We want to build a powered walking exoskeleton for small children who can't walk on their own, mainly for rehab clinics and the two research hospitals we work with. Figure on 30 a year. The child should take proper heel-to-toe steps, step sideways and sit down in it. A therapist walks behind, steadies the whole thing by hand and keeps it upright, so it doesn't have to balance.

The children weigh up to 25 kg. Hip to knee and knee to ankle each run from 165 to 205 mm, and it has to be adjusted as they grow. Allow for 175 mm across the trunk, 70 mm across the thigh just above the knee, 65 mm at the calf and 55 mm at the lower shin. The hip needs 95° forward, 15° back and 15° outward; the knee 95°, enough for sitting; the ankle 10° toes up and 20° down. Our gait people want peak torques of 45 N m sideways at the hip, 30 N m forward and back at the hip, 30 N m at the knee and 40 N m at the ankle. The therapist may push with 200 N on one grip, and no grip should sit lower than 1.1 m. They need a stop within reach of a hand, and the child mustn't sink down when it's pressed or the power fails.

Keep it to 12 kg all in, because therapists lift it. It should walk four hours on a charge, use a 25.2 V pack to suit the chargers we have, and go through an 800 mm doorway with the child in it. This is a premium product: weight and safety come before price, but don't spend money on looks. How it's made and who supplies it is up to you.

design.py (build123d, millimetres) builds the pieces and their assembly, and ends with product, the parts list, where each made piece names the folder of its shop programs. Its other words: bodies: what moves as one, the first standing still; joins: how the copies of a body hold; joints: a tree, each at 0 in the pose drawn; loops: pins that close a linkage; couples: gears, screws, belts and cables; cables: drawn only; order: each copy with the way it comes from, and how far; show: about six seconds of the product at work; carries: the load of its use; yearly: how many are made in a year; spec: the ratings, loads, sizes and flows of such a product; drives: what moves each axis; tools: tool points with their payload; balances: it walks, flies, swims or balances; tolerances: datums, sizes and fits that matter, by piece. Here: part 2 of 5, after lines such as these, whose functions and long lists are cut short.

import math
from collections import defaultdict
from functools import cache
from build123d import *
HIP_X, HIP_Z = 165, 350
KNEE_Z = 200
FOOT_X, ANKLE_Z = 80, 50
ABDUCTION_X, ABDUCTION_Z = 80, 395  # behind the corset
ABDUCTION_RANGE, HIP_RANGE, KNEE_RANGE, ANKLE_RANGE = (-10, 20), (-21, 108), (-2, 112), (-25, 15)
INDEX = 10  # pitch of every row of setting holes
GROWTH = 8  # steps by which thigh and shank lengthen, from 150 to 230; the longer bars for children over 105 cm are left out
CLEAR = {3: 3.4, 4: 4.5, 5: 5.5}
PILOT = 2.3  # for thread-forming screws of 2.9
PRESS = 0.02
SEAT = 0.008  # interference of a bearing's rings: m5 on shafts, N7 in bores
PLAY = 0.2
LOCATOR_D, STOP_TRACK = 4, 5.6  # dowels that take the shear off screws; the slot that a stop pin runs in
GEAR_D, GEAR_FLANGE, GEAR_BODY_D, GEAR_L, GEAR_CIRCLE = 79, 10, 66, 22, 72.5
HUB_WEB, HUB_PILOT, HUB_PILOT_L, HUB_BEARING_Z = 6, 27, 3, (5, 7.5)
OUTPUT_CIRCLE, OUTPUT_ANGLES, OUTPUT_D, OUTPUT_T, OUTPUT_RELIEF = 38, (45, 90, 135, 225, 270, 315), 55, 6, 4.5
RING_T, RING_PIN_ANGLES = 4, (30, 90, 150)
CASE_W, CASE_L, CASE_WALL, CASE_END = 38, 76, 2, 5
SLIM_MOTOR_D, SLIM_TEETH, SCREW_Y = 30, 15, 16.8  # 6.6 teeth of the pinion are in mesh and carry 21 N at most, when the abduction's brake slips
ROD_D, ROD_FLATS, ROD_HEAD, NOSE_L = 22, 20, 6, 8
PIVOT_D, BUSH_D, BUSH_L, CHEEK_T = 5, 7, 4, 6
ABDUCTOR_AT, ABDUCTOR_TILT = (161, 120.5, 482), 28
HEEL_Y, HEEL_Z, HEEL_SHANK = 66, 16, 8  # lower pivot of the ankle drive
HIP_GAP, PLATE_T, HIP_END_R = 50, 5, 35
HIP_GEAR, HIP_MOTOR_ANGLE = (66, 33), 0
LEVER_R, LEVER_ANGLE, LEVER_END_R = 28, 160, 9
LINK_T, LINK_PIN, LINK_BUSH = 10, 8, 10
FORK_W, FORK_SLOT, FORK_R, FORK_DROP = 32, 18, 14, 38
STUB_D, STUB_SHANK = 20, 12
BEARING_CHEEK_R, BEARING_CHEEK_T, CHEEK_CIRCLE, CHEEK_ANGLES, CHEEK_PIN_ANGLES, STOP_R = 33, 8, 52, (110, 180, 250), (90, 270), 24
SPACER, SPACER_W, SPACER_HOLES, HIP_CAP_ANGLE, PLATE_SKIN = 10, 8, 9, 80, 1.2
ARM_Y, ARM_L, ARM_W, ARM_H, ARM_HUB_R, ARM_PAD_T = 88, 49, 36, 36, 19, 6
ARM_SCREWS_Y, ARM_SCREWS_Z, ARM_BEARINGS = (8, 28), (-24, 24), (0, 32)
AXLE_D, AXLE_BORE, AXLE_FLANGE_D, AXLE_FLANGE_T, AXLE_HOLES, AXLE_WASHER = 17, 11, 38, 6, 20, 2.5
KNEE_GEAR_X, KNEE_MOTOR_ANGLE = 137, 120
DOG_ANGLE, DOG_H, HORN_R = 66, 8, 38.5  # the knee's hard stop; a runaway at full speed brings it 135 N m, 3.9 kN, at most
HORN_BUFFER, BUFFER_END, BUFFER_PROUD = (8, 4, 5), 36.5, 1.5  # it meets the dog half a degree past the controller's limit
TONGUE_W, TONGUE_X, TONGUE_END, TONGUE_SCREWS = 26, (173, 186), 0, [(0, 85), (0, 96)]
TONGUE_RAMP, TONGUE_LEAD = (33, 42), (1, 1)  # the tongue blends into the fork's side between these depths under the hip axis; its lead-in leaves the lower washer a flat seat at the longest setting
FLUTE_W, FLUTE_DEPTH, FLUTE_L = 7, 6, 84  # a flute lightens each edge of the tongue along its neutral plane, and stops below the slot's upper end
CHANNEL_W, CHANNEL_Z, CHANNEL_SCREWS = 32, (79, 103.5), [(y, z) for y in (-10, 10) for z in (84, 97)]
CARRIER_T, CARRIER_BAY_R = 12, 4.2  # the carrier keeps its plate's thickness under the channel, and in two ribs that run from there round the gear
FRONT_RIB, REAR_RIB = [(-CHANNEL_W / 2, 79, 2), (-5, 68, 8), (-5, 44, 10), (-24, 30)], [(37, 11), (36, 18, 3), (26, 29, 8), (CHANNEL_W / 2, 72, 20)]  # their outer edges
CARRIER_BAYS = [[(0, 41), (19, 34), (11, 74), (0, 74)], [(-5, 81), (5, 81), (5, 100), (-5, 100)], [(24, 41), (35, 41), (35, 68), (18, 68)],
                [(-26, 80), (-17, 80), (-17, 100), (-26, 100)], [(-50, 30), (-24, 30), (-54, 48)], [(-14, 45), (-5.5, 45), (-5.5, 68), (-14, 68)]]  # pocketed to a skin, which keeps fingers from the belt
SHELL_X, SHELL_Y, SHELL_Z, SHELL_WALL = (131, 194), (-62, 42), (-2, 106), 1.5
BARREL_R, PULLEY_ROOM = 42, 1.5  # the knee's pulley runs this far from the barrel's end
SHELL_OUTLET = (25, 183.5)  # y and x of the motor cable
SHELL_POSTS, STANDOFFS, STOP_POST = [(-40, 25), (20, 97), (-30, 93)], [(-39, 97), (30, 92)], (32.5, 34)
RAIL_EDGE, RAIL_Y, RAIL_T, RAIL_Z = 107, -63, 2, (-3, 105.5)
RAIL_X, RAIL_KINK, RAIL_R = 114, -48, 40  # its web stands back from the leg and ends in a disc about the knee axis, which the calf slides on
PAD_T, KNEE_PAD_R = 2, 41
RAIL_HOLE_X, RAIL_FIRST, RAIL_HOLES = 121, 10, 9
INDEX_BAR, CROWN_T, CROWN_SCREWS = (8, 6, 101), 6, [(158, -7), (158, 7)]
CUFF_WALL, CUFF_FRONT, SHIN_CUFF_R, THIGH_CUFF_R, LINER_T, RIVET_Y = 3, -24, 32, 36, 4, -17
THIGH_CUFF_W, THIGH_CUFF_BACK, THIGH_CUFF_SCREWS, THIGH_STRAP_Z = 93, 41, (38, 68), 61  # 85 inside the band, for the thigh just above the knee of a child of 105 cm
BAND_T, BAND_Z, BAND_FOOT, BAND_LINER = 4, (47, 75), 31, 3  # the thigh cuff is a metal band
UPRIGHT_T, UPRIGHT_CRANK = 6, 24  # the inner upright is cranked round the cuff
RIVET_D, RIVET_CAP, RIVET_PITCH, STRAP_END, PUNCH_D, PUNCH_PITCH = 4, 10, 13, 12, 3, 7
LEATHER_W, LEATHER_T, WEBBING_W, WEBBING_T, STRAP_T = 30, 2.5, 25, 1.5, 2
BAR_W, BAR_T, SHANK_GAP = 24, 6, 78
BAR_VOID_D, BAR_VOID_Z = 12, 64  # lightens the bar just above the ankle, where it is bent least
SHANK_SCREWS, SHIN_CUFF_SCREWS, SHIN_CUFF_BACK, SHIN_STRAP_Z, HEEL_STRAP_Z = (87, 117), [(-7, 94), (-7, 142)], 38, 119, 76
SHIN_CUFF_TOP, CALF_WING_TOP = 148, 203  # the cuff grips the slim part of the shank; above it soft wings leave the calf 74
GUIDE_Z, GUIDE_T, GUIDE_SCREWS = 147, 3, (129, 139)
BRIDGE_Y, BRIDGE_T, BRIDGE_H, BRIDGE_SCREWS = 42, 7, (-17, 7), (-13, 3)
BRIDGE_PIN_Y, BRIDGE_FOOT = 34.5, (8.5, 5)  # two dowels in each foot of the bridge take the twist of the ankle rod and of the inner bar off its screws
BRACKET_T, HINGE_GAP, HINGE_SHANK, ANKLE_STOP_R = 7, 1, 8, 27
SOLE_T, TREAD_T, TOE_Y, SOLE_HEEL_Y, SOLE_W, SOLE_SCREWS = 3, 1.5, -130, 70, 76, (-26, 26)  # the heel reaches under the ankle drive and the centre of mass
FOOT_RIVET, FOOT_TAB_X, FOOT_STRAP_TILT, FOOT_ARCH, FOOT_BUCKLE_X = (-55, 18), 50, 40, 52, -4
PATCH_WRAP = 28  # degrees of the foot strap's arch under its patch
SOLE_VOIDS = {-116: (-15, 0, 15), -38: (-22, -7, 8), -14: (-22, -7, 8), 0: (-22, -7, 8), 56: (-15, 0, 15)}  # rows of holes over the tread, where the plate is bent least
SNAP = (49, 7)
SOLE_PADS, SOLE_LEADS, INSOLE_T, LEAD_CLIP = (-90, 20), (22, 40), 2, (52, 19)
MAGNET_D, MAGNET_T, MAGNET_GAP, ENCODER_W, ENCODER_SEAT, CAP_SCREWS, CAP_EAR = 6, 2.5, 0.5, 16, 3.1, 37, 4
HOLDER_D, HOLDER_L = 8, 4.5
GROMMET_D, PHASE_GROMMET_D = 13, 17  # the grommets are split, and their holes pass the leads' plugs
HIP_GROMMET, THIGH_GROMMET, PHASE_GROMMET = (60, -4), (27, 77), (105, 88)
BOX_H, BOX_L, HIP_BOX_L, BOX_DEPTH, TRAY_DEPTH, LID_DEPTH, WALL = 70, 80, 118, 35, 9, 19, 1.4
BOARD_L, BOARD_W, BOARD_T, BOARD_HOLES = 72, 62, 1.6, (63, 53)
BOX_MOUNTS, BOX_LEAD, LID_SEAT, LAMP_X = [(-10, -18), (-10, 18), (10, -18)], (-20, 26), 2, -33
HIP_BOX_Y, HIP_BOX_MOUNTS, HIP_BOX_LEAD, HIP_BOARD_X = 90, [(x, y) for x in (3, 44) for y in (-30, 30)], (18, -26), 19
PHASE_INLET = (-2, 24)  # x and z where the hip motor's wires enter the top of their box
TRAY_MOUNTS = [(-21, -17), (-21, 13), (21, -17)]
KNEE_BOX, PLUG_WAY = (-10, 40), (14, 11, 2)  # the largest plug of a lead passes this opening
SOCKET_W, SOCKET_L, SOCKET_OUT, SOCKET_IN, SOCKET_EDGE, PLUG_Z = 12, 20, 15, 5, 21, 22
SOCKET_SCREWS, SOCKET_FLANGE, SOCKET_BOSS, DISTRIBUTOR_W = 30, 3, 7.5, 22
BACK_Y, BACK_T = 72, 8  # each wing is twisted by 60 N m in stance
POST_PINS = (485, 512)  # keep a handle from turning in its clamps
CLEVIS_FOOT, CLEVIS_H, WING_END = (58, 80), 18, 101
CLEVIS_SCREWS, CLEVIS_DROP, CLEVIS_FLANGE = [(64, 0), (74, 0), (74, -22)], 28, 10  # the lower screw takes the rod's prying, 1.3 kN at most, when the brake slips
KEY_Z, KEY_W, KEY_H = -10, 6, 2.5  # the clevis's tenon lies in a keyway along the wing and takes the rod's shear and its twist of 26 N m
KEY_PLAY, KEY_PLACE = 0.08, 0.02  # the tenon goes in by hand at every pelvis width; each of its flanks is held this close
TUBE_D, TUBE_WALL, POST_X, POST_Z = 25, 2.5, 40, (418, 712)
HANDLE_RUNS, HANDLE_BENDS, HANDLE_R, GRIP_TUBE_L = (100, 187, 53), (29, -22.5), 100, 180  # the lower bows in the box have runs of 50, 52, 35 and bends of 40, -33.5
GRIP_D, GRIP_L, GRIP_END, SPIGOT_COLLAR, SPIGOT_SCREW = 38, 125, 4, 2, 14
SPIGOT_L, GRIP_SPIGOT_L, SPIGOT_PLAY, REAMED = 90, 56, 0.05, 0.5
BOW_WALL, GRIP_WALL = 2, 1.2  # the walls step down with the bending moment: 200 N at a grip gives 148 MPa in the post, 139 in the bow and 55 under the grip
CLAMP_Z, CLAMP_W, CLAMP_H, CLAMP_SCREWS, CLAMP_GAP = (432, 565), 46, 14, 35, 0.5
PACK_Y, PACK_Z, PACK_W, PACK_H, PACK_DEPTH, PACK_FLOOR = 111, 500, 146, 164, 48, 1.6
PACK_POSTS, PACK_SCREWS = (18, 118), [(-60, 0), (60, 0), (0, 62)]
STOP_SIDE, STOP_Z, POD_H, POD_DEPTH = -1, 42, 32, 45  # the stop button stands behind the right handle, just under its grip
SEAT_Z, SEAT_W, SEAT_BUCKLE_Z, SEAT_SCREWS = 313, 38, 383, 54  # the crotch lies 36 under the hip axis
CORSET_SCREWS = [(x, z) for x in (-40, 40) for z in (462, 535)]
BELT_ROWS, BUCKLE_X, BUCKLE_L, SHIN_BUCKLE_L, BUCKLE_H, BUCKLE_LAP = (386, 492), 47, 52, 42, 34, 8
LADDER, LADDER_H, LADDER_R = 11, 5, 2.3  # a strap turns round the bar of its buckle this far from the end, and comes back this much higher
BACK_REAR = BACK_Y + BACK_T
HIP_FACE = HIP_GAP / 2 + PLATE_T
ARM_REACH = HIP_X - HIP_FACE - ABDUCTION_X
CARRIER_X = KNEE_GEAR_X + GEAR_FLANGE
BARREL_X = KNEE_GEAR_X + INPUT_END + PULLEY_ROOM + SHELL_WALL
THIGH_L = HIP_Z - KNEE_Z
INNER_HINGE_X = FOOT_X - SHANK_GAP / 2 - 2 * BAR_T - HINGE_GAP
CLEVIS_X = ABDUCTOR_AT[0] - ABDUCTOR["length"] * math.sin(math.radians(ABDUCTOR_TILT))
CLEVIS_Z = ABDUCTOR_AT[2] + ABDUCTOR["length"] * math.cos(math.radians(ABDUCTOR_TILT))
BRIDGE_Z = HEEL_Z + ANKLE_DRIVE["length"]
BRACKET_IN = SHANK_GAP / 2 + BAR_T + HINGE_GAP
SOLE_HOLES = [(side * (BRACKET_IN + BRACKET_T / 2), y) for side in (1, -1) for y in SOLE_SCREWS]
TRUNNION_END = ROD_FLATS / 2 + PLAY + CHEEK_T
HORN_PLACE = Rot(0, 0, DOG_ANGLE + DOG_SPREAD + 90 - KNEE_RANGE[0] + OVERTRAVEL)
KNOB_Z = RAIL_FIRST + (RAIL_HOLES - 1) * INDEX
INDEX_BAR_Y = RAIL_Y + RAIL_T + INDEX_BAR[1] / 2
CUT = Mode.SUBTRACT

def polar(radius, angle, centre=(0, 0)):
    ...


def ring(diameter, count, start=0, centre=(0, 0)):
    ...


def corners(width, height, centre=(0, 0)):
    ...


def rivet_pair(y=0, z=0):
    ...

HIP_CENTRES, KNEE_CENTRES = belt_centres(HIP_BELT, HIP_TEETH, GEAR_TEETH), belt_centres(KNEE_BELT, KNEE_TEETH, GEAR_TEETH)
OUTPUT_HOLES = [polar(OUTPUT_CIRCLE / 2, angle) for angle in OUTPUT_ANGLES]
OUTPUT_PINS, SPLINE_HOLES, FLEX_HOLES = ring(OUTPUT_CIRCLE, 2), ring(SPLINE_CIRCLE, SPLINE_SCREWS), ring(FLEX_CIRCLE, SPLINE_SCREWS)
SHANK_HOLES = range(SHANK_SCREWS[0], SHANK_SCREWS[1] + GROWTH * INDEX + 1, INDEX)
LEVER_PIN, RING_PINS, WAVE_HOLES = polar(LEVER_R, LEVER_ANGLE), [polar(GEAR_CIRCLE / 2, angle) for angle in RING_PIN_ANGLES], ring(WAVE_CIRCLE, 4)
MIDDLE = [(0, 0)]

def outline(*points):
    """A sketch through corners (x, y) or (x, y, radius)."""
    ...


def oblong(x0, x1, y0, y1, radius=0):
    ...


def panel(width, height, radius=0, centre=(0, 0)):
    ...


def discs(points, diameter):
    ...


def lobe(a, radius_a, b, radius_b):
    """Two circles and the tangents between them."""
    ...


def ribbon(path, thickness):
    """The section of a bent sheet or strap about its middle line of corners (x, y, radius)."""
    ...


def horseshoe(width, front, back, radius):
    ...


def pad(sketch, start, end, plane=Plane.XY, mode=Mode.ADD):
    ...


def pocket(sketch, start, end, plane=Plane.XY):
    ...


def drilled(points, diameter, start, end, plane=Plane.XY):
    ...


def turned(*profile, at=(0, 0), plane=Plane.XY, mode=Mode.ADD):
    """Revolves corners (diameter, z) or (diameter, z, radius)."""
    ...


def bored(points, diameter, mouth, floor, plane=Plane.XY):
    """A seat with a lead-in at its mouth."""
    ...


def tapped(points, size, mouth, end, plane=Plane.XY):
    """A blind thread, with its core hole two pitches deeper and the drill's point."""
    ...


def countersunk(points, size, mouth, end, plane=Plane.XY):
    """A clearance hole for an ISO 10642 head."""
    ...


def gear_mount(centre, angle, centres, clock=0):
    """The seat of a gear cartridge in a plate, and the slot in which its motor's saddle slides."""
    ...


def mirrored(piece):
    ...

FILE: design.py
@cache
def make_thigh_fork_left():
    half, end = FORK_W / 2, TONGUE_END - THIGH_L
    (inside, outside), ((_, low), (_, high)) = (x - HIP_X for x in TONGUE_X), TONGUE_SCREWS
    (ramp_top, ramp_foot), (lead, taper) = TONGUE_RAMP, TONGUE_LEAD
    with BuildPart() as part:
        with BuildSketch() as shape:
            add(lobe((0, 0), FORK_R, LEVER_PIN, LEVER_END_R))
            add(outline((-FORK_R, 0), (-TONGUE_W / 2, -FORK_DROP + 4), (-TONGUE_W / 2, -FORK_DROP), (TONGUE_W / 2, -FORK_DROP), (TONGUE_W / 2, -FORK_DROP + 4), (FORK_R, 0)))
            fillet(shape.vertices().sort_by_distance((-FORK_R, -8))[0], 6.5)
        extrude(amount=half, both=True)
        pocket(oblong(-45, 20, -7, 30), -FORK_SLOT / 2, FORK_SLOT / 2)
        pocket(oblong(-45, -FORK_R, -FORK_SLOT / 2, FORK_SLOT / 2, 5.2), 7, 14, Plane.XZ)
        pocket(panel(20, FORK_SLOT, 5.2), 7, 19, Plane.XZ)
        pad(outline((end, inside), (-FORK_DROP, inside, 4.2), (-FORK_DROP, 0), (3 - ramp_top, 0), (3 - ramp_top, half), (-ramp_top, half, 8), (-ramp_foot, outside, 10),
                    (end + lead, outside), (end, outside - taper)), -TONGUE_W / 2, TONGUE_W / 2, Plane.YZ)
        pocket(lobe((0, low - GROWTH * INDEX - THIGH_L), CLEAR[5] / 2, (0, high - THIGH_L), CLEAR[5] / 2), inside, outside)  # thigh length
        flute = oblong(end - FLUTE_W, end + FLUTE_L, (inside + outside - FLUTE_W) / 2, (inside + outside + FLUTE_W) / 2, 3.2)
        for side in (1, -1):
            pocket(flute, side * (TONGUE_W / 2 - FLUTE_DEPTH), side * TONGUE_W / 2, Plane.YZ)
            bored(MIDDLE, STUB_SHANK, side * half, 0)
        bored([LEVER_PIN], LINK_PIN - PRESS, half, -half)
        bored([(0, -STOP_R)], PIVOT_D - PRESS, half, -half)
        tapped([(y, x - HIP_X) for x, y in CROWN_SCREWS], 4, FORK_DROP, FORK_DROP - 8, Plane.XZ)
    return part.part


def make_thigh_fork_right():
    return mirrored(make_thigh_fork_left())


def magnet_end(diameter, end, size=MAGNET_D, depth=MAGNET_T):
    """The corners that finish a shaft with a chamfer and the pocket of the encoder's magnet."""
    return (diameter, end - 0.5), (diameter - 1, end), (size + 0.1, end), (size + 0.1, end - depth), (0, end - depth)


def make_hip_stub():
    start, collar, seat, end = FORK_SLOT / 2 + 0.5, FORK_W / 2, HIP_GAP / 2 - 7, HIP_GAP / 2
    with BuildPart() as part:
        turned((0, start), (STUB_SHANK - 1, start), (STUB_SHANK + 2 * PRESS, start + 0.5), (STUB_SHANK + 2 * PRESS, collar), (23, collar), (23, seat),
               (STUB_D + SEAT, seat), (STUB_D + SEAT, end - 0.5), (STUB_D - 1, end), (10, end), *magnet_end(10, HIP_FACE - MAGNET_GAP))
    return part.part


# ---- Abduction joint ----
def make_abduction_arm():
    foot, half, reach, ear = ARM_REACH - ARM_PAD_T, ARM_H / 2, ARM_SCREWS_Z[1] + 6, CAP_SCREWS / 2
    with BuildPart() as part:
        for side in (1, -1):
            pad(lobe((0, 0), ARM_HUB_R, (side * ear, 0), 4), 0, ARM_L)
        pad(outline((0, -ARM_HUB_R), (foot, 3 - half, 5.2), (foot, -reach, 2), (ARM_REACH, -reach), (ARM_REACH, reach), (foot, reach, 2), (foot, half - 3, 5.2), (0, ARM_HUB_R)), 0, ARM_W)
        pocket(oblong(ear + 4, foot, -12, 12, 6), 0, ARM_W)
        drilled(MIDDLE, 27, 0, ARM_L)
        bored(MIDDLE, 30 - SEAT, 0, 7)  # bearings 7903, back to back
        bored(MIDDLE, 30 - SEAT, ARM_L, ARM_BEARINGS[1])
        tapped(ring(CAP_SCREWS, 2), 3, ARM_L, ARM_L - 6)
        drilled([(z, y) for y in ARM_SCREWS_Y for z in ARM_SCREWS_Z], CLEAR[5], foot, ARM_REACH, Plane.YZ)
        pocket(panel(22, 22, 5.2, (0, ARM_W / 2)), foot - 6, ARM_REACH, Plane.YZ)
    return part.part


def make_abduction_axle():
    seat = ARM_Y - BACK_REAR
    thread, end = seat + ARM_BEARINGS[1] + 6.8, seat + ARM_L - MAGNET_GAP
    with BuildPart() as part:
        turned((0, thread - 4), (AXLE_BORE, thread - 7.3), (AXLE_BORE, 0), (AXLE_FLANGE_D, 0), (AXLE_FLANGE_D, AXLE_FLANGE_T), (21, AXLE_FLANGE_T), (21, seat), (AXLE_D + SEAT, seat), (AXLE_D + SEAT, thread - 0.5),
               (AXLE_D - 1, thread), (12, thread), *magnet_end(12, end, HOLDER_D, HOLDER_L))  # M12 x 1
        pad(panel(AXLE_HOLES + 9, AXLE_HOLES + 9), 0, end, mode=Mode.INTERSECT)
        drilled(corners(AXLE_HOLES, AXLE_HOLES), 5, 0, AXLE_FLANGE_T)
    return part.part


def make_axle_spacer():  # the axle nut draws both inner rings up solid against it
    with BuildPart() as part:
        turned((AXLE_D + 0.5, 7), (20.5, 7), (20.5, ARM_BEARINGS[1]), (AXLE_D + 0.5, ARM_BEARINGS[1]))
    return part.part


def make_magnet_holder():  # keeps the encoder's magnet off the steel axle
    with BuildPart() as part:
        turned((0, 0), (HOLDER_D, 0), *magnet_end(HOLDER_D, HOLDER_L))
    return part.part


def clevis_cheeks(root, middle, height, tip=7):
    """Two cheeks that reach from x = root to the trunnion pins of a push rod at x = 0."""
    inner = ROD_FLATS / 2 + PLAY
    near, far = middle - TRUNNION_END, middle + TRUNNION_END
    pad(outline((root - 1, near - 4), (root, near - 4), (root, near, 3.5), (tip, near), (tip, middle - inner), (root + 3, middle - inner, 6.5), (root + 3, middle + inner, 6.5),
                (tip, middle + inner), (tip, far), (root, far, 3.5), (root, far + 4), (root - 1, far + 4)), -height / 2, height / 2)
    pocket(outline((0, -height), (2 * tip, -height), (2 * tip, height), (0, height), (0, height / 2), (tip, height / 2, tip - 0.5), (tip, -height / 2, tip - 0.5), (0, -height / 2)), -far, -near, Plane.XZ)
    bored(MIDDLE, PIVOT_D - PRESS, -far, -near, Plane.XZ)


@cache
def make_upper_clevis():
    middle, (back, root) = ABDUCTOR_AT[1] + SCREW_Y - BACK_REAR, (x - CLEVIS_X for x in CLEVIS_FOOT)
    end = middle + TRUNNION_END + 4
    with BuildPart() as part:
        pad(outline((back, 0), (root, 0), (root, end), (root - 9, end, 4), (root - 9, 36, 8), (back, 16, 4)), -CLEVIS_H / 2, CLEVIS_H / 2)
        clevis_cheeks(root, middle, CLEVIS_H)
        pad(outline((back, 0), (back, -14, 2), (root - 9, -CLEVIS_DROP, 4), (root, -CLEVIS_DROP, 2), (root, 0)), -CLEVIS_FLANGE, 0, Plane.XZ)
        pad(panel(root - back, KEY_W - KEY_PLAY, centre=((root + back) / 2, KEY_Z)), 0, KEY_H, Plane.XZ)
        *upper, lower = [(x - CLEVIS_X, z) for x, z in CLEVIS_SCREWS]
        tapped(upper, 5, 0, -13, Plane.XZ)
        drilled([lower], 5, -CLEVIS_FLANGE, 0, Plane.XZ)
    return part.part


def make_upper_clevis_right():
    return mirrored(make_upper_clevis())


# ---- Thigh ----
@cache
def make_thigh_carrier():
    half, top = PLATE_T / 2, CHANNEL_Z[1]
    crest = CARRIER_T - half
    with BuildPart() as part:
        pad(discs(MIDDLE, GEAR_D), -half, half)
        pad(outline((38, 3), (38, top, 6), (-49, top, 10), (-49, 86, 2), (-30, 86, 4), (-30, 76, 4), (-50, 76, 6), (-59, 56, 10), (-51, 16, 6), (-38, 3)), -half, half)  # the motor's cable lies in the notch
        pad(outline((-CHANNEL_W / 2, top), *FRONT_RIB, (0, 0), *REAR_RIB, (CHANNEL_W / 2, top)), half, crest)
        for points in CARRIER_BAYS:
            pocket(outline(*[(*point, CARRIER_BAY_R) for point in points]), PLATE_SKIN - half, crest)
        gear_mount((0, 0), KNEE_MOTOR_ANGLE, KNEE_CENTRES, DOG_ANGLE - 90)
        drilled(MIDDLE, GEAR_BODY_D + 1, half, crest)  # the ribs stand back from the bored seat
        drilled(ring(GEAR_CIRCLE, 6, DOG_ANGLE - 90), CLEAR[3], half, crest)
        drilled([THIGH_GROMMET], GROMMET_D, -half, half)
        drilled(CHANNEL_SCREWS, CLEAR[5], -half, crest)
        drilled([*STANDOFFS, STOP_POST], CLEAR[4], -half, half)
        drilled(SHELL_POSTS, CLEAR[3], -half, half)
    return part.part


def make_thigh_carrier_right():
    return mirrored(make_thigh_carrier())


def make_thigh_channel():
    """The fork's tongue slides in it. The knob sets the length, and two screws that a key reaches through the shell clamp it"""
    foot, (floor, top) = CARRIER_X + CARRIER_T, TONGUE_X
    with BuildPart() as part:
        pad(oblong(-CHANNEL_W / 2, CHANNEL_W / 2, *CHANNEL_Z, 1), foot, floor + 7)
        pocket(panel(TONGUE_W + 0.1, 2 * THIGH_L), floor, top)
        drilled(CHANNEL_SCREWS, 5, foot, floor)
        drilled(TONGUE_SCREWS, 5, foot, floor)
        drilled(CHANNEL_SCREWS, 5.5, foot + 11, floor)
        drilled(TONGUE_SCREWS, 9, foot, floor - 11)
    return part.part


def make_thigh_standoff():
    length = CARRIER_X - RAIL_X - RAIL_T
    with BuildPart() as part:
        pad(discs(MIDDLE, 8), 0, length)
        tapped(MIDDLE, 4, 0, 9)
        tapped(MIDDLE, 4, length, length - 9)
    return part.part


@cache
def make_thigh_shell_left():
    (seam, face), (front, back), (bottom, top), wall = SHELL_X, SHELL_Y, SHELL_Z, SHELL_WALL
    edge = RAIL_X + RAIL_T + 0.3
    mounts = [(KNEE_BOX[0] + u, KNEE_BOX[1] + v) for u, v in BOX_MOUNTS]
    with BuildPart() as part:
        pad(oblong(front, back, bottom, top, 5), edge, face)
        fillet(part.edges().group_by(Axis.Z)[-1], 4)
        turned((0, edge), (2 * BARREL_R - 0.2, edge), (2 * BARREL_R - 0.2, BARREL_X, 4), (0, BARREL_X))
        pocket(oblong(front + wall, back - wall, bottom + wall, top - wall, 3), edge, face - wall - 0.5)
        turned((0, edge), (2 * (BARREL_R - wall) - 0.2, edge), (2 * (BARREL_R - wall) - 0.2, BARREL_X - wall, 2), (0, BARREL_X - wall), mode=CUT)
        pocket(oblong(front, -52, bottom, top), edge, seam + 0.3)  # rail and index bar
        pocket(oblong(-18, back, -BARREL_R, 48), edge, KNEE_GEAR_X - RING_T + 1)  # the shank swings here
        pocket(oblong(-29, 0, -BARREL_R, 0), edge, KNEE_GEAR_X - RING_T + 1)  # and leaves a finger room when it is straight
        pocket(oblong(30, back, 4, 48), edge, CARRIER_X)
        pocket(panel(TONGUE_W + 2, 10, centre=(0, top)), TONGUE_X[0] - 1, TONGUE_X[1] + 1)
        drilled([(y, x) for x, y in CROWN_SCREWS], 8.5, -top, wall - top, Plane.XZ)
        pocket(lobe(TONGUE_SCREWS[0], 5.4, TONGUE_SCREWS[1], 5.4), face - 4, face)  # for the clamp screws and their key
        for low, high in ((bottom + 1, 26), (70, top - 1)):  # keep a finger from passing the carrier to the belt
            pad(oblong(front + 1, -53, low, high, 3), CARRIER_X + PLATE_T, CARRIER_X + PLATE_T + wall)
        pad(discs(SHELL_POSTS, 7), CARRIER_X + PLATE_T, face - 1)
        drilled(SHELL_POSTS, PILOT, CARRIER_X, CARRIER_X + 16)
        pad(discs(mounts, 7), face - 7, face - 1)
        drilled(mounts, PILOT, face - 7, face)
        for side in (1, -1):
            pocket(panel(*PLUG_WAY, (KNEE_BOX[0] + side * BOX_LEAD[0], KNEE_BOX[1] + BOX_LEAD[1])), face - 4, face)
        pocket(panel(SOCKET_L + 1, SOCKET_W + 1, 1, SHELL_OUTLET), -bottom - 4, -bottom, Plane.XZ)
    return part.part


def make_thigh_shell_right():
    return mirrored(make_thigh_shell_left())


RAIL_PATH = [(RAIL_X + RAIL_T / 2, RAIL_R), (RAIL_X + RAIL_T / 2, RAIL_KINK, 3), (RAIL_EDGE, RAIL_Y + RAIL_T / 2, 3), (SHELL_X[0], RAIL_Y + RAIL_T / 2)]


@cache
def make_thigh_rail_left():
    side = RAIL_X, RAIL_X + RAIL_T, Plane.YZ
    with BuildPart() as part:
        pad(ribbon(RAIL_PATH, RAIL_T), *RAIL_Z)
        pocket(oblong(0, RAIL_R, RAIL_Z[0], 0), *side)
        pad(discs(MIDDLE, 2 * RAIL_R), *side)
        drilled([(RAIL_HOLE_X, RAIL_FIRST + k * INDEX) for k in range(RAIL_HOLES)], CLEAR[4], -RAIL_Y - RAIL_T, -RAIL_Y, Plane.XZ)
        drilled([*STANDOFFS, STOP_POST], CLEAR[4], *side)
        drilled([(0, z) for z in THIGH_CUFF_SCREWS], 5.4, *side)  # clinch nuts M4
        drilled(rivet_pair(RIVET_Y, THIGH_STRAP_Z), RIVET_CAP + 0.5, *side)
        drilled([THIGH_GROMMET], GROMMET_D, *side)
        drilled(SHELL_POSTS, 7, *side)  # a driver reaches the shell's screws through these
    return part.part


def make_thigh_rail_right():
    return mirrored(make_thigh_rail_left())


def make_knee_pad():  # covers the rail's disc and its rim, flush with the shin liner
    with BuildPart() as part:
        pad(discs(MIDDLE, 2 * KNEE_PAD_R), 0, PAD_T)
        pocket(oblong(-11, 11, BAND_FOOT - 1, 2 * KNEE_PAD_R, 4), 0, PAD_T)
    return part.part


def make_thigh_crown():
    inner, outer, neck, half = RAIL_EDGE + 4, HIP_X + FORK_W / 2 + 3, HIP_X - FORK_W / 2 - 3, CROWN_T / 2
    with BuildPart() as part:
        pad(outline((inner, SHELL_Y[0], 2), (outer, SHELL_Y[0], 2), (outer, 19.5, 2), (neck, 19.5, 2), (neck, -52, 4), (inner, -52, 2)), -half, half)
        pocket(oblong(TONGUE_X[0] - 4.5, outer, -TONGUE_W / 2 - 0.3, TONGUE_W / 2 + 0.3), -half, half)
        pocket(oblong(neck + 6, outer - 6, -52, -20, 4), -half, half)
        drilled(CROWN_SCREWS, CLEAR[4], -half, half)
        drilled([(RAIL_HOLE_X, INDEX_BAR_Y)], CLEAR[3], -half, half)
    return part.part


def make_index_bar():  # hangs from the crown behind the rail
    width, depth, length = INDEX_BAR
    with BuildPart() as part:
        pad(panel(width, depth), -length, 0)
        tapped(MIDDLE, 3, 0, -8)
        drilled([(0, KNOB_Z - SHELL_Z[1] - k * INDEX) for k in range(GROWTH + 1)], 4, -depth, depth, Plane.XZ)
    return part.part


def hinge_seat():
    """The seat of a bearing 6900 against a lip."""
    bored(MIDDLE, 22 - SEAT, 0, 6)
    drilled(MIDDLE, 18, 0, BRACKET_T)
    drilled(ring(CAP_SCREWS, 2), 3, 0, BRACKET_T)


def make_thigh_upright():
    top, seat = BAND_Z[1], INNER_HINGE_X - RAIL_X + THIGH_CUFF_W
    with BuildPart() as part:
        pad(outline((-24, -7, 4), (0, -17, 14), (26, -7, 10), (top, -7, 5), (top, 7, 5), (26, 7, 10), (0, 17, 14), (-24, 7, 4)), 0, seat + UPRIGHT_T)
        pocket(oblong(BAND_FOOT - 0.5, top, -20, 20), 0, seat)
        pocket(oblong(-30, UPRIGHT_CRANK, -20, 20), BRACKET_T, seat + UPRIGHT_T)
        hinge_seat()
        drilled([(z, 0) for z in THIGH_CUFF_SCREWS], 4, seat, seat + UPRIGHT_T)
    return part.part


def cuff_path(width, back, radius, inset):
    return horseshoe(width - 2 * inset, CUFF_FRONT, back - inset, radius - inset)


THIGH_CUFF_PATH, THIGH_LINER_PATH = (cuff_path(THIGH_CUFF_W, THIGH_CUFF_BACK, THIGH_CUFF_R, inset) for inset in (BAND_T / 2, BAND_T + BAND_LINER / 2))
SHIN_CUFF_PATH, SHIN_LINER_PATH = (cuff_path(SHANK_GAP, SHIN_CUFF_BACK, SHIN_CUFF_R, inset) for inset in (CUFF_WALL / 2, CUFF_WALL + LINER_T / 2))


def cuff(path, thickness, side_view):
    pad(ribbon(path, thickness), 0, KNEE_Z)
    pad(outline(*side_view), -THIGH_CUFF_W, THIGH_CUFF_W, Plane.YZ, Mode.INTERSECT)


def make_thigh_cuff():
    half, (low, high) = THIGH_CUFF_W / 2, BAND_Z
    with BuildPart() as part:
        cuff(THIGH_CUFF_PATH, BAND_T, [(CUFF_FRONT, low, 4), (-7, low, 3), (-7, BAND_FOOT, 6), (6, BAND_FOOT, 6), (6, low, 2.5), (50, low), (50, high), (CUFF_FRONT, high, 4)])
        for side in (1, -1):
            countersunk([(0, z) for z in THIGH_CUFF_SCREWS], 4, side * (half - BAND_T), side * half, Plane.YZ)
        drilled(rivet_pair(RIVET_Y, THIGH_STRAP_Z), CLEAR[RIVET_D], -half, half, Plane.YZ)
    return part.part


def make_thigh_liner():
    low, high, front = BAND_Z[0] - 2, BAND_Z[1] + 3, RIVET_Y + STRAP_END + 0.5
    with BuildPart() as part:
        cuff(THIGH_LINER_PATH, BAND_LINER, [(front, low), (-10, low), (-10, BAND_FOOT, 6), (7, BAND_FOOT, 6), (7, low), (50, low), (50, high), (front, high)])
        drilled([(0, z) for z in THIGH_CUFF_SCREWS], 9.5, -THIGH_CUFF_W, THIGH_CUFF_W, Plane.YZ)
    return part.part


THIGH_HALF, THIGH_CROWN, THIGH_R = THIGH_CUFF_W / 2 - BAND_T - LEATHER_T / 2, -27, 21
FOOT_HALF, FOOT_R = FOOT_TAB_X + LEATHER_T / 2, 38
THIGH_TAB_PATH = [(-THIGH_HALF, STRAP_END), (-THIGH_HALF, THIGH_CROWN, THIGH_R), (9, THIGH_CROWN)]
THIGH_STRAP_PATH = [(THIGH_HALF, STRAP_END), (THIGH_HALF, THIGH_CROWN - LEATHER_T, THIGH_R - 4), (-20, THIGH_CROWN - LEATHER_T)]
FOOT_TAB_PATH = [(-FOOT_HALF, STRAP_END), (-FOOT_HALF, -FOOT_ARCH, FOOT_R), (FOOT_BUCKLE_X + 9, -FOOT_ARCH)]
PATCH_R = FOOT_R + (LEATHER_T + STRAP_T) / 2
PATCH_REACH = PATCH_R * math.tan(math.radians(PATCH_WRAP / 2))
PATCH_CORNER = (FOOT_HALF - FOOT_R + PATCH_R, FOOT_R - FOOT_ARCH - LEATHER_T - PATCH_REACH)
PATCH_PATH = [polar(PATCH_REACH + 2, 90, PATCH_CORNER), (*PATCH_CORNER, PATCH_R), polar(PATCH_REACH + 2, -90 - PATCH_WRAP, PATCH_CORNER)]
FOOT_STRAP_PATH = [(FOOT_HALF + 30, STRAP_END), (FOOT_HALF, STRAP_END, 5), (FOOT_HALF, -FOOT_ARCH - LEATHER_T, FOOT_R), (FOOT_BUCKLE_X - 20, -FOOT_ARCH - LEATHER_T)]


def punched(before, corner, angles, size):
    """Holes in a strap's curve. They are punched flat, so each opens toward the outside."""
    (x, _), (_, crown, radius) = before[:2], corner
    side = math.copysign(1, x)
    centre = (x - side * radius, crown + radius)
    for angle in angles:
        radial = Plane((*centre, 0), (0, 0, 1), (*polar(1, side * angle - 90), 0))
        sections = []
        for reach in (radius - 4, radius + 4):
            with BuildSketch(radial.offset(reach)) as section:
                Ellipse(size / 2 * 1.4 * reach / radius, size / 2, rotation=90)
            sections.append(section.sketch)
        loft(sections, mode=CUT)
    return centre


def slotted_tab(path):
    half, ends = LEATHER_W / 2, (24, 50)
    pad(ribbon(path, LEATHER_T), -half, half)
    centre = punched(*path[:2], ends, 10)
    pocket(outline(centre, *[polar(2 * path[1][2], -angle - 90, centre) for angle in ends]), -5, 5)


def tapered_end(x, reach):
    """A foot strap narrows to 18 where it comes down to the sole."""
    for edge in (1, -1):
        pocket(outline((FOOT_R - FOOT_ARCH, edge * LEATHER_W / 2), (4, edge * 9), (20, edge * 9), (20, edge * LEATHER_W / 2)), x - LEATHER_T, x + reach, Plane.YZ)


def make_thigh_tab():
    with BuildPart() as part:
        slotted_tab(THIGH_TAB_PATH)
        drilled(rivet_pair(), RIVET_D, -THIGH_CUFF_W, 0, Plane.YZ)
        drilled(MIDDLE, PUNCH_D, 0, THIGH_CUFF_W, Plane.XZ)  # the buckle's prong
    return part.part


def make_thigh_strap():
    """Runs through the buckle on the tab; its holes let it out by 14 and take it in by 37."""
    with BuildPart() as part:
        pad(ribbon(THIGH_STRAP_PATH, LEATHER_T), -LEATHER_W / 2, LEATHER_W / 2)
        drilled(rivet_pair(), RIVET_D, 0, THIGH_CUFF_W, Plane.YZ)
        drilled([(k * PUNCH_PITCH, 0) for k in range(-2, 3)], PUNCH_D, 0, THIGH_CUFF_W, Plane.XZ)
        punched(*THIGH_STRAP_PATH[:2], (16, 42), PUNCH_D)
    return part.part


def make_foot_tab():
    with BuildPart() as part:
        slotted_tab(FOOT_TAB_PATH)
        tapered_end(-FOOT_HALF, LEATHER_T)
        drilled(MIDDLE, CLEAR[4], -SOLE_W, 0, Plane.YZ)
        drilled([(FOOT_BUCKLE_X, 0)], PUNCH_D, 0, SOLE_W, Plane.XZ)  # the buckle's prong
    return part.part


def make_strap_patch():
    """Sewn over the outer flank of a foot strap, where it scuffs."""
    with BuildPart() as part:
        pad(ribbon(PATCH_PATH, STRAP_T), -LEATHER_W / 2, LEATHER_W / 2)
    return part.part

def make_foot_strap():
    """Opens at the buckle on the tab, which lets it out by 14 and takes it in by 28. For a larger shoe it is screwed on by another hole of its outer end."""
    with BuildPart() as part:
        pad(ribbon(FOOT_STRAP_PATH, LEATHER_T), -LEATHER_W / 2, LEATHER_W / 2)
        tapered_end(FOOT_HALF, SOLE_W)
        fillet(part.edges().filter_by(Axis.Y).group_by(Axis.X)[-1], 8)
        drilled([(0, 0), (-INDEX, 0)], CLEAR[4], 0, SOLE_W, Plane.YZ)
        drilled([(FOOT_HALF + x, 0) for x in (9, 19)], CLEAR[4], -2 * STRAP_END, 0, Plane.XZ)
        drilled([(FOOT_BUCKLE_X + k * PUNCH_PITCH, 0) for k in range(-2, 3)], PUNCH_D, 0, SOLE_W, Plane.XZ)
        punched(*FOOT_STRAP_PATH[1:3], (6, 16.5), PUNCH_D)
    return part.part


# ---- Shank ----
@cache
def make_knee_bracket_left():
    """x runs down the shank, z outward from the cartridge's face. Its horn meets the stop ring's dog inside the thigh shell"""
    inside, half, lug, end = FOOT_X + SHANK_GAP / 2 + BAR_T - KNEE_GEAR_X, BAR_W / 2, KNEE_Z - GUIDE_Z, KNEE_Z - SHANK_SCREWS[0] + 7
    length, thickness, width = HORN_BUFFER
    with BuildPart() as part:
        with BuildSketch(Plane.XY.offset(inside)) as shape:
            add(HORN_PLACE * oblong(0, HORN_R, -half, 0))
            Circle(HORN_R, mode=Mode.INTERSECT)
            Circle(OUTPUT_D / 2)
            Rectangle(end, BAR_W, align=(Align.MIN, Align.CENTER))
            fillet(shape.vertices().filter_by(lambda v: abs(math.hypot(v.X, v.Y) - OUTPUT_D / 2) < 0.1), 2.6)
        extrude(amount=-OUTPUT_RELIEF - inside)
        pocket(HORN_PLACE * oblong(BUFFER_END - length - 2.6, GEAR_D, -BAR_W, thickness - BUFFER_PROUD - half, 2.6), inside, inside + width)  # the buffer's seat
        pad(discs(MIDDLE, OUTPUT_D), inside, 0)
        pad(outline((lug - 12, inside), (end, inside), (end, inside + 7), (lug + 26, 2), (lug + 7, 2), (lug + 7, 6), (lug - 7, 6), (lug - 7, -OUTPUT_RELIEF, 4.2), (lug - 12, -OUTPUT_RELIEF)), -half, half, Plane.XZ)
        pocket(oblong(lug + 7, end + 10, 3 - half, half - 3, 5.2), inside + BAR_T, GEAR_FLANGE)
        bored(MIDDLE, HUB_PILOT, 0, inside)
        drilled(OUTPUT_HOLES, CLEAR[4], inside, 0)
        drilled(OUTPUT_HOLES, 8.5, inside, -OUTPUT_T)
        drilled(OUTPUT_PINS, LOCATOR_D, inside, 0)
        drilled([(KNEE_Z - z, 0) for z in SHANK_SCREWS], CLEAR[5], inside, GEAR_FLANGE)
        for side in (1, -1):
            tapped([(lug, x - KNEE_GEAR_X) for x in GUIDE_SCREWS], 3, side * half, side * (half - 6), Plane.XZ)
    return part.part


def make_knee_bracket_right():
    return mirrored(make_knee_bracket_left())


def make_shank_guide():
    """Keeps the shank bar in line with the bracket while its length is set."""
    with BuildPart() as part:
        pad(oblong(FOOT_X + SHANK_GAP / 2 + 1, CARRIER_X, -7, 7, 1.5), -GUIDE_T / 2, GUIDE_T / 2)
        drilled([(x, 0) for x in GUIDE_SCREWS], CLEAR[3], -GUIDE_T, GUIDE_T)
    return part.part


def make_shank_upright():
    half = BAR_T / 2
    with BuildPart() as part:
        pad(lobe((0, KNEE_Z), 9, (0, SHANK_SCREWS[0]), 6.5), -half, half)
        drilled([(0, KNEE_Z)], HINGE_SHANK, -half, half)
        drilled([(0, z) for z in SHANK_SCREWS], CLEAR[5], -half, half)
    return part.part


def make_shank_bar():
    half, y, tab, top = BAR_T / 2, BAR_W / 2, BRIDGE_Y + 5, SHANK_HOLES[-1] + 7
    pin, (low, high) = ANKLE_Z - ANKLE_STOP_R, (BRIDGE_Z + z for z in BRIDGE_H)
    with BuildPart() as part:
        pad(outline((-y, ANKLE_Z, 20), (-6.5, pin - 7, 6), (6.5, pin - 7, 6), (y, ANKLE_Z, 20), (y, low - 4, 6),
                    (tab, low - 1, 3), (tab, high + 1, 3), (y, high + 1, 6), (y, top, 10), (-y, top, 10)), -half, half)
        drilled([(0, ANKLE_Z)], HINGE_SHANK, -half, half)
        drilled([(0, pin)], PIVOT_D - PRESS, -half, half)  # the ankle's stop pin
        drilled([(0, z) for z in SHANK_HOLES], 5, -half, half)  # shank length, set by two screws from outside
        drilled([*SHIN_CUFF_SCREWS, (0, HEEL_STRAP_Z)], 4, -half, half)
        drilled([(BRIDGE_Y, BRIDGE_Z + z) for z in BRIDGE_SCREWS], CLEAR[4], -half, half)
        drilled([(BRIDGE_PIN_Y, BRIDGE_Z + z) for z in BRIDGE_SCREWS], LOCATOR_D + PRESS, -half, half)
        pocket(oblong(13, BRIDGE_PIN_Y - 4.5, low + 5, high - 5, 4), -half, half)
        drilled([(0, BAR_VOID_Z)], BAR_VOID_D, -half, half)
    return part.part


def make_hinge_pin():
    end = HINGE_GAP + BRACKET_T - MAGNET_GAP
    with BuildPart() as part:
        turned((0, -BAR_T), (HINGE_SHANK - 1, -BAR_T), (HINGE_SHANK + 1.5 * PRESS, 0.5 - BAR_T), (HINGE_SHANK + 1.5 * PRESS, 0), (13, 0), (13, HINGE_GAP), (10 + SEAT, HINGE_GAP),
               *magnet_end(10 + SEAT, end))
    return part.part


@cache
def make_calf_bridge_left():
    root, half, (reach, foot) = BRIDGE_Y + BRIDGE_T / 2 - HEEL_Y, SHANK_GAP / 2, BRIDGE_FOOT
    front = root - BRIDGE_T
    end = [(root, half), (front - reach, half), (front - reach, half - foot, 1.5), (front, half - foot, 3.2)]
    with BuildPart() as part:
        pad(outline(*end, *[(x, -y, *radius) for x, y, *radius in reversed(end)]), *BRIDGE_H)
        clevis_cheeks(root, SCREW_Y, 12, 6)
        for side in (1, -1):
            tapped([(BRIDGE_Y - HEEL_Y, z) for z in BRIDGE_SCREWS], 4, side * half, side * (half - 8), Plane.XZ)
        drilled([(BRIDGE_PIN_Y - HEEL_Y, z) for z in BRIDGE_SCREWS], LOCATOR_D - PRESS, -half, half, Plane.XZ)
    return part.part


def make_calf_bridge_right():
    return mirrored(make_calf_bridge_left())


def make_shin_cuff():
    across = -SHANK_GAP, SHANK_GAP, Plane.YZ
    with BuildPart() as part:
        cuff(SHIN_CUFF_PATH, CUFF_WALL, [(CUFF_FRONT, 88, 6), (40, 88), (40, 128), (5, SHIN_CUFF_TOP, 8), (CUFF_FRONT, SHIN_CUFF_TOP, 3)])
        drilled(SHIN_CUFF_SCREWS, CLEAR[4], *across)
        drilled(rivet_pair(RIVET_Y, SHIN_STRAP_Z), CLEAR[RIVET_D], *across)
    return part.part


def make_shin_liner():  # every screw head lies below its face
    low, high, notch, foot = SHIN_STRAP_Z - 13, SHIN_STRAP_Z + 13, RIVET_Y + STRAP_END + 0.5, HEEL_STRAP_Z - 11
    with BuildPart() as part:
        cuff(SHIN_LINER_PATH, LINER_T, [(-15, foot, 5), (5.5, foot, 5), (5.5, 88), (40, 88), (40, 128), (5.5, 128), (5.5, SHIN_CUFF_TOP + 1, 4), (-22, SHIN_CUFF_TOP + 1, 4), (-22, high), (notch, high), (notch, low), (-22, low)])
        drilled([*SHIN_CUFF_SCREWS, (0, HEEL_STRAP_Z)], 8, -SHANK_GAP, SHANK_GAP, Plane.YZ)
    return part.part


def make_calf_wing():
    with BuildPart() as part:
        pad(outline((CUFF_FRONT, SHIN_CUFF_TOP + 0.5, 3), (BAR_W / 2, SHIN_CUFF_TOP + 0.5, 3), (BAR_W / 2, CALF_WING_TOP, 10), (CUFF_FRONT, CALF_WING_TOP, 20)), -PAD_T / 2, PAD_T / 2)
    return part.part


SHIN_HALF, SHIN_CROWN, SHIN_R, SHIN_PAD_T = (SHANK_GAP - WEBBING_T) / 2 - CUFF_WALL, -27, 14, 3
SHIN_STRAP_PATH = [(-SHIN_HALF, STRAP_END), (-SHIN_HALF, SHIN_CROWN, SHIN_R), (BUCKLE_LAP - SHIN_BUCKLE_L / 2, SHIN_CROWN)]
SHIN_PAD_INSET = (WEBBING_T + SHIN_PAD_T) / 2
SHIN_PAD_PATH = horseshoe(2 * (SHIN_HALF - SHIN_PAD_INSET), -8, SHIN_CROWN + SHIN_PAD_INSET, SHIN_R - SHIN_PAD_INSET)
SHIN_TURN, SHIN_RETURN, TAIL_END, TAIL_RISE = SHIN_BUCKLE_L / 2 - LADDER, SHIN_CROWN - LADDER_H, 86, 15
SHIN_TAIL_PATH = [(SHIN_HALF, STRAP_END), (SHIN_HALF, SHIN_CROWN, SHIN_R), (SHIN_TURN, SHIN_CROWN, LADDER_R), (SHIN_TURN, SHIN_RETURN, LADDER_R), (TAIL_END, SHIN_RETURN)]
HEEL_STRAP_PATH = [(-62, -24), (-38, -17, 4), *horseshoe(SHANK_GAP - STRAP_T, 0, 40, 32)[1:3], (38, -17, 4), (62, -24)]


def make_shin_strap():
    with BuildPart() as part:
        pad(ribbon(SHIN_STRAP_PATH, WEBBING_T), -WEBBING_W / 2, WEBBING_W / 2)
        drilled(rivet_pair(), RIVET_D, -SHANK_GAP, 0, Plane.YZ)
    return part.part


def make_shin_pad():
    with BuildPart() as part:
        pad(ribbon(SHIN_PAD_PATH, SHIN_PAD_T), -29, 29)
    return part.part


@cache
def make_shin_tail_left():
    """Runs from its rivets round the buckle's bar, and is pulled tight by its free end; the press stud keeps it from running out."""
    half, start = WEBBING_W / 2, SHIN_BUCKLE_L / 2
    with BuildPart() as part:
        pad(ribbon([*SHIN_TAIL_PATH[:-1], (start, SHIN_RETURN)], WEBBING_T), -half, half)
        pad(outline((start, -half), (TAIL_END, TAIL_RISE - half), (TAIL_END, TAIL_RISE + half), (start, half)), -SHIN_RETURN - WEBBING_T / 2, -SHIN_RETURN + WEBBING_T / 2, Plane.XZ)
        drilled(rivet_pair(), RIVET_D, 0, SHANK_GAP, Plane.YZ)
        drilled([SNAP], 4, 0, SHANK_GAP, Plane.XZ)
    return part.part


def make_shin_tail_right():
    return mirrored(make_shin_tail_left())


def make_heel_strap():
    with BuildPart() as part:
        pad(ribbon(HEEL_STRAP_PATH, STRAP_T), -10, 10)
        drilled(MIDDLE, CLEAR[4], -SHANK_GAP, SHANK_GAP, Plane.YZ)
    return part.part


# ---- Foot ----
@cache
def make_foot_bracket_left():
    sole, heel = TREAD_T + SOLE_T - ANKLE_Z, HEEL_Z - ANKLE_Z
    y, z = FOOT_RIVET[0], FOOT_RIVET[1] - ANKLE_Z
    with BuildPart() as part:
        pad(outline((y - 8, sole), (34, sole), (HEEL_Y + 8, heel - 8, 7), (HEEL_Y + 8, heel + 6, 7), (30, -16, 12), (20, 15, 14), (-20, 15, 14), (-30, z + 7, 6), (y - 8, z + 7, 6)), 0, BRACKET_T)
        pocket(oblong(y - 8, -32, sole, 0), FOOT_TAB_X - BRACKET_IN, BRACKET_T)  # its nose carries the strap and backs the footplate at toe-off
        for window in (oblong(32, 45, -39, -25, 5.2), oblong(-19, 19, -41.5, -34, 2.6), outline((14, -12, 2.6), (23, -12, 2.6), (26, -28, 2.6), (15, -28, 2.6))):
            pocket(window, 0, BRACKET_T)
        drilled([(y, z)], 4, 0, BRACKET_T)
        hinge_seat()
        with BuildSketch():
            SlotArc(Edge.make_circle(ANKLE_STOP_R, start_angle=270 + ANKLE_RANGE[0], end_angle=270 + ANKLE_RANGE[1]), STOP_TRACK)  # the stop pin's track
        extrude(amount=BRACKET_T, mode=CUT)
        bored([(HEEL_Y, heel)], HEEL_SHANK, 0, BRACKET_T)
        tapped([(y, BRACKET_T / 2) for y in SOLE_SCREWS], 4, -sole, -sole - 11, Plane.XZ)
    return part.part


def make_foot_bracket_right():
    return mirrored(make_foot_bracket_left())


def make_heel_pin():
    collar = BRACKET_IN - CASE_L / 2 - PLAY
    with BuildPart() as part:
        turned((0, BRACKET_T), (HEEL_SHANK - 1, BRACKET_T), (HEEL_SHANK + 1.5 * PRESS, BRACKET_T - 0.5), (HEEL_SHANK + 1.5 * PRESS, 0), (11, 0), (11, -2), (8, -4), (8, -collar),
               (PIVOT_D - 0.03, -collar), (PIVOT_D - 0.03, -collar - 4.2), (PIVOT_D - 1, -collar - 4.7), (0, -collar - 4.7))
    return part.part


def sole_outline():
    toe, wide = SOLE_W / 2, BRACKET_IN + BRACKET_T + 2
    side = [(toe, TOE_Y, 28), (toe, -78, 20), (FOOT_TAB_X - 0.5, -64, 6), (FOOT_TAB_X - 0.5, -39, 4), (wide, -32, 4), (wide, 32, 6), (toe, 50, 10), (toe, SOLE_HEEL_Y, 12)]
    return outline(*side, *[(-x, *rest) for x, *rest in reversed(side)])


def make_footplate():
    with BuildPart() as part:
        pad(sole_outline(), 0, SOLE_T)
        countersunk(SOLE_HOLES, 4, 0, SOLE_T)
        drilled([(x, y) for y, row in SOLE_VOIDS.items() for x in row], 11, 0, SOLE_T)
    return part.part


def make_insole():
    """Lies on the sole sensors; their leads run in its channel to the outer side"""
    (toe, heel), (x, y), half = SOLE_PADS, SOLE_LEADS, INSOLE_T / 2
    with BuildPart() as part:
        pad(outline((-SOLE_W / 2, TOE_Y, 28), (SOLE_W / 2, TOE_Y, 28), (SOLE_W / 2, y - 3), (x - 3, y - 3), (x - 3, y + 2), (-SOLE_W / 2, y + 2, 10)), -half, half)
        pocket(oblong(x - 3, x + 3, toe - 3, y), -half, half)
        for level in (toe, heel):
            pocket(oblong(13, x, level - 3, level + 3), -half, half)
    return part.part


def make_tread():
    with BuildPart() as part:
        pad(sole_outline(), 0, TREAD_T)
        for x, y in SOLE_HOLES:  # the footplate comes off with its tread on
            pocket(lobe((x, y), 5, (2 * x, y), 5), 0, TREAD_T)
    return part.part


# ---- Encoder caps and driver boxes ----
def encoder_room():
    pad(lobe((-CAP_SCREWS / 2, 0), 4.5, (CAP_SCREWS / 2, 0), 4.5), 0, CAP_EAR)
    pocket(panel(ENCODER_W + 0.4, ENCODER_W + 0.4), 0, ENCODER_SEAT)
    pocket(panel(ENCODER_W - 4, ENCODER_W - 4), 0, 6.6)
    drilled(ring(CAP_SCREWS, 2), CLEAR[3], 0, CAP_EAR)
    pocket(lobe((0, 0), 1.8, (0, 4.6), 1.8), -20, 0, Plane.XZ)  # the lead is laid in from below


def make_encoder_cap():
    with BuildPart() as part:
        turned((0, 0), (28.5, 0), (27, 8, 2), (0, 8))
        encoder_room()
    return part.part


def make_ankle_cap():
    with BuildPart() as part:
        pad(oblong(-13, 13, -22, 11, 5), 0, 14)
        fillet(part.edges().group_by(Axis.Z)[-1], 2)
        turned((0, 14), (10, 14), (10, 24, 1), (0, 24))
        pocket(oblong(-10, 10, -19, -11, 2), 0, 12)
        encoder_room()
    return part.part


def driver_tub(length, depth, board_x, post_from):
    posts = corners(*BOARD_HOLES, (board_x, 0))
    pad(panel(length, BOX_H, 3), 0, depth)
    pocket(panel(length - 2 * WALL, BOX_H - 2 * WALL, 1.4), WALL, depth)
    for x, y in posts:
        pad(lobe((x, y), 3.5, (x, math.copysign(BOX_H / 2 - 4, y)), 3.5), post_from, depth - BOARD_T)
    drilled(posts, PILOT, max(depth - 10, 1), depth)


def shroud_holes(mounts):
    drilled(sorted({(side * x, y) for x, y in mounts for side in (1, -1)}), CLEAR[3], 0, WALL)
    for side in (1, -1):
        pocket(panel(*PLUG_WAY, (side * BOX_LEAD[0], BOX_LEAD[1])), 0, WALL)


def make_driver_box():
    with BuildPart() as part:
        driver_tub(BOX_L, BOX_DEPTH, 0, WALL)
        shroud_holes(BOX_MOUNTS)
        pocket(panel(SOCKET_L + 0.4, SOCKET_W + 0.4, centre=(0, PLUG_Z)), BOX_H / 2 - WALL, BOX_H / 2, Plane.XZ)
    return part.part


def make_ankle_tray():
    with BuildPart() as part:
        driver_tub(BOX_L, TRAY_DEPTH, 0, WALL)
        shroud_holes(TRAY_MOUNTS)
        pocket(lobe((0, 4.5), 2.5, (0, TRAY_DEPTH), 2.5), -BOX_L, BOX_L, Plane.YZ)  # the lid shuts the leads in
    return part.part


def make_hip_box():
    gear = (HIP_GEAR[0] - HIP_BOX_Y, 0)
    with BuildPart() as part:
        driver_tub(HIP_BOX_L, BOX_DEPTH, HIP_BOARD_X, 23)
        drilled([gear], GEAR_BODY_D + 0.6, 0, WALL)
        pocket(oblong(gear[0], HIP_BOX_L / 2 - WALL, -26.6, 26.6, 2), 0, WALL)
        pocket(oblong(WALL - HIP_BOX_L / 2, gear[0] + 12, WALL - BOX_H / 2, BOX_H / 2 - WALL, 1.4), 0, WALL)
        drilled(HIP_BOX_MOUNTS, CLEAR[3], 0, WALL)
        drilled([HIP_BOX_LEAD, (HIP_BOX_LEAD[0], -HIP_BOX_LEAD[1])], GROMMET_D, 0, WALL)
        pocket(lobe(PHASE_INLET, 3.5, (PHASE_INLET[0], BOX_DEPTH), 3.5), -BOX_H, BOX_H, Plane.XZ)  # the lid shuts the wires in
    return part.part


def socket_seat(face):
    """Cut-out and screw bosses of a bus socket, in the wall behind this face."""
    pad(discs(ring(SOCKET_SCREWS, 2), 6.5), -SOCKET_BOSS, -1, face)
    drilled(ring(SOCKET_SCREWS, 2), PILOT, -SOCKET_BOSS, 0, face)
    pocket(panel(SOCKET_W + 0.4, SOCKET_L + 0.4), -SOCKET_IN, 0, face)


def lid(length, board_x):
    posts = corners(*BOARD_HOLES, (board_x, 0))
    with BuildPart() as part:
        pad(panel(length, BOX_H, 3), 0, LID_DEPTH)
        fillet(part.edges().group_by(Axis.Z)[-1], 1.5)
        pocket(panel(length - 2 * WALL, BOX_H - 2 * WALL, 1.4), 0, LID_DEPTH - WALL)
        pad(discs(posts, 8.4), 0, LID_DEPTH - 1)
        drilled(posts, CLEAR[3], 0, LID_SEAT)
        drilled(posts, 6.2, LID_SEAT, LID_DEPTH)
        socket_seat(Plane((length / 2 - SOCKET_EDGE, 0, LID_DEPTH), (1, 0, 0)))
        pocket(oblong(-6, 6, 0, 4.5), -length / 2, WALL - length / 2, Plane.YZ)  # vent
        drilled([(board_x + LAMP_X, 0)], 4, 0, LID_DEPTH)  # status lamp
        for y in (-26, 26):  # finger ribs
            pad(oblong(y - 1, y + 1, 3, 15), -length / 2 - 0.8, -length / 2, Plane.YZ)
    return part.part


@cache
def make_driver_lid():
    return lid(BOX_L, 0)


def make_hip_lid():
    return lid(HIP_BOX_L, HIP_BOARD_X)


def bare_board():
    with BuildPart() as part:
        pad(panel(BOARD_L, BOARD_W, 2), 0, BOARD_T)
        drilled(corners(*BOARD_HOLES), 3.2, 0, BOARD_T)
    return part.part


def make_driver_board():
    with BuildPart() as part:
        add(bare_board())
        for side in (1, -1):  # the leads come up through these notches
            pocket(panel(10, 18, 2, (BOX_LEAD[0], side * BOARD_W / 2)), 0, BOARD_T)
    return part.part


def make_main_board():
    return bare_board()


def make_power_board():
    return bare_board()


# ---- Back frame and handles ----
def make_back_plate():
    low, high = ABDUCTION_Z - 19, CLEVIS_Z + CLEVIS_H / 2
    side = [(118, low, 5), (118, ABDUCTION_Z + 19, 5), (66, ABDUCTION_Z + 19, 14), (66, 440, 10), (54, 456, 10), (54, 542, 10), (70, CLEVIS_Z - CLEVIS_DROP, 8), (WING_END, CLEVIS_Z - CLEVIS_DROP, 6), (WING_END, high, 6), (52, high, 4),
            (36, CLAMP_Z[1] + 9, 6)]
    with BuildPart() as part:
        pad(outline(*side, *[(-x, *rest) for x, *rest in reversed(side)]), 0, BACK_T)
        pocket(panel(60, 104, 10, (0, PACK_Z)), 0, BACK_T)
        pocket(panel(80, 28, 8, (0, ABDUCTION_Z + 9)), 0, BACK_T)
        for s in (1, -1):  # the rows set the pelvis width
            drilled([(s * (ABDUCTION_X - AXLE_HOLES / 2 + k * INDEX), ABDUCTION_Z + j * AXLE_HOLES / 2) for k in range(5) for j in (1, -1)], CLEAR[5], 0, BACK_T)
            drilled(sorted({(s * (x + k * INDEX), CLEVIS_Z + z) for x, z in CLEVIS_SCREWS for k in range(3)}), CLEAR[5], 0, BACK_T)
            countersunk([(s * CLEVIS_SCREWS[0][0], CLEVIS_Z)], 5, BACK_T, 0)  # this head lies under the corset
            pocket(lobe((s * (CLEVIS_FOOT[0] - 0.5), CLEVIS_Z + KEY_Z), KEY_W / 2, (s * WING_END, CLEVIS_Z + KEY_Z), KEY_W / 2), 0, KEY_H + PLAY)
            countersunk([(s * POST_X + j * CLAMP_SCREWS / 2, z) for j in (1, -1) for z in CLAMP_Z], 5, BACK_T, 0)
            drilled([(s * POST_X, z) for z in POST_PINS], PIVOT_D - PRESS, 0, BACK_T)
        drilled([*CORSET_SCREWS, *corners(*PACK_POSTS, (0, PACK_Z)), *ring(SEAT_SCREWS, 2, 0, (0, SEAT_BUCKLE_Z))], 4, 0, BACK_T)
    return part.part


def make_handle_clamp():
    foot, r = CLAMP_GAP - TUBE_D / 2, TUBE_D / 2
    with BuildPart() as part:
        pad(outline((-CLAMP_W / 2, foot), (CLAMP_W / 2, foot), (CLAMP_W / 2, r + 5, 19), (-CLAMP_W / 2, r + 5, 19)), -CLAMP_H / 2, CLAMP_H / 2)
        pocket(lobe((0, 0), r, (0, -TUBE_D), r), -CLAMP_H, CLAMP_H)
        tapped(ring(CLAMP_SCREWS, 2), 5, -foot, -foot - 13, Plane.XZ)
    return part.part


def spigot_seat(wall):
    """A tube's end is reamed to the next stock size."""
    return ((TUBE_D - 2 * wall) // REAMED + 1) * REAMED


def straight_tube(length, wall, hole, *reamed):
    turned((TUBE_D - 2 * wall, 0), (TUBE_D, 0), (TUBE_D, length), (TUBE_D - 2 * wall, length))
    drilled(MIDDLE, spigot_seat(wall), *reamed)
    drilled([(0, hole)], CLEAR[4], -TUBE_D, TUBE_D, Plane.YZ)


def make_handle_post():
    length = POST_Z[1] - POST_Z[0]
    with BuildPart() as part:
        straight_tube(length, TUBE_WALL, length - SPIGOT_SCREW, length - SPIGOT_L / 2, length)
        drilled([(0, length - SPIGOT_SCREW)], CLEAR[4], -TUBE_D, TUBE_D, Plane.XZ)
        drilled([(0, z - POST_Z[0]) for z in POST_PINS], PIVOT_D + PLAY, 0, TUBE_D, Plane.XZ)
    return part.part


def make_grip_tube():
    with BuildPart() as part:
        straight_tube(GRIP_TUBE_L, GRIP_WALL, SPIGOT_SCREW, 0, GRIP_SPIGOT_L / 2)
    return part.part


def make_stop_tube():
    """The grip tube that carries the stop button."""
    with BuildPart() as part:
        straight_tube(GRIP_TUBE_L, GRIP_WALL, SPIGOT_SCREW, 0, GRIP_SPIGOT_L / 2)
        drilled([(0, STOP_Z)], PILOT, -TUBE_D, TUBE_D, Plane.YZ)
        drilled([(0, STOP_Z)], 9, -TUBE_D, 0, Plane.XZ)  # its lead
    return part.part


def make_stop_pod():  # straddles the tube; its walls hold the button's nut
    inside, half = (TUBE_D + PLAY) / 2, POD_H / 2
    with BuildPart() as part:
        pad(oblong(-inside - 2, inside + 2, -4, POD_DEPTH, 1.5), -half, half)
        pocket(oblong(-inside, inside, -4, POD_DEPTH - 2), WALL - half, half - WALL)
        pocket(lobe((0, -PLAY / 2), inside, (0, -TUBE_D), inside), -half, half)
        drilled(MIDDLE, CLEAR[3], -TUBE_D, TUBE_D, Plane.YZ)
        drilled(MIDDLE, 16.2, -POD_DEPTH, 0, Plane.XZ)  # IEC 60947-5-1 panel hole, size 16
    return part.part
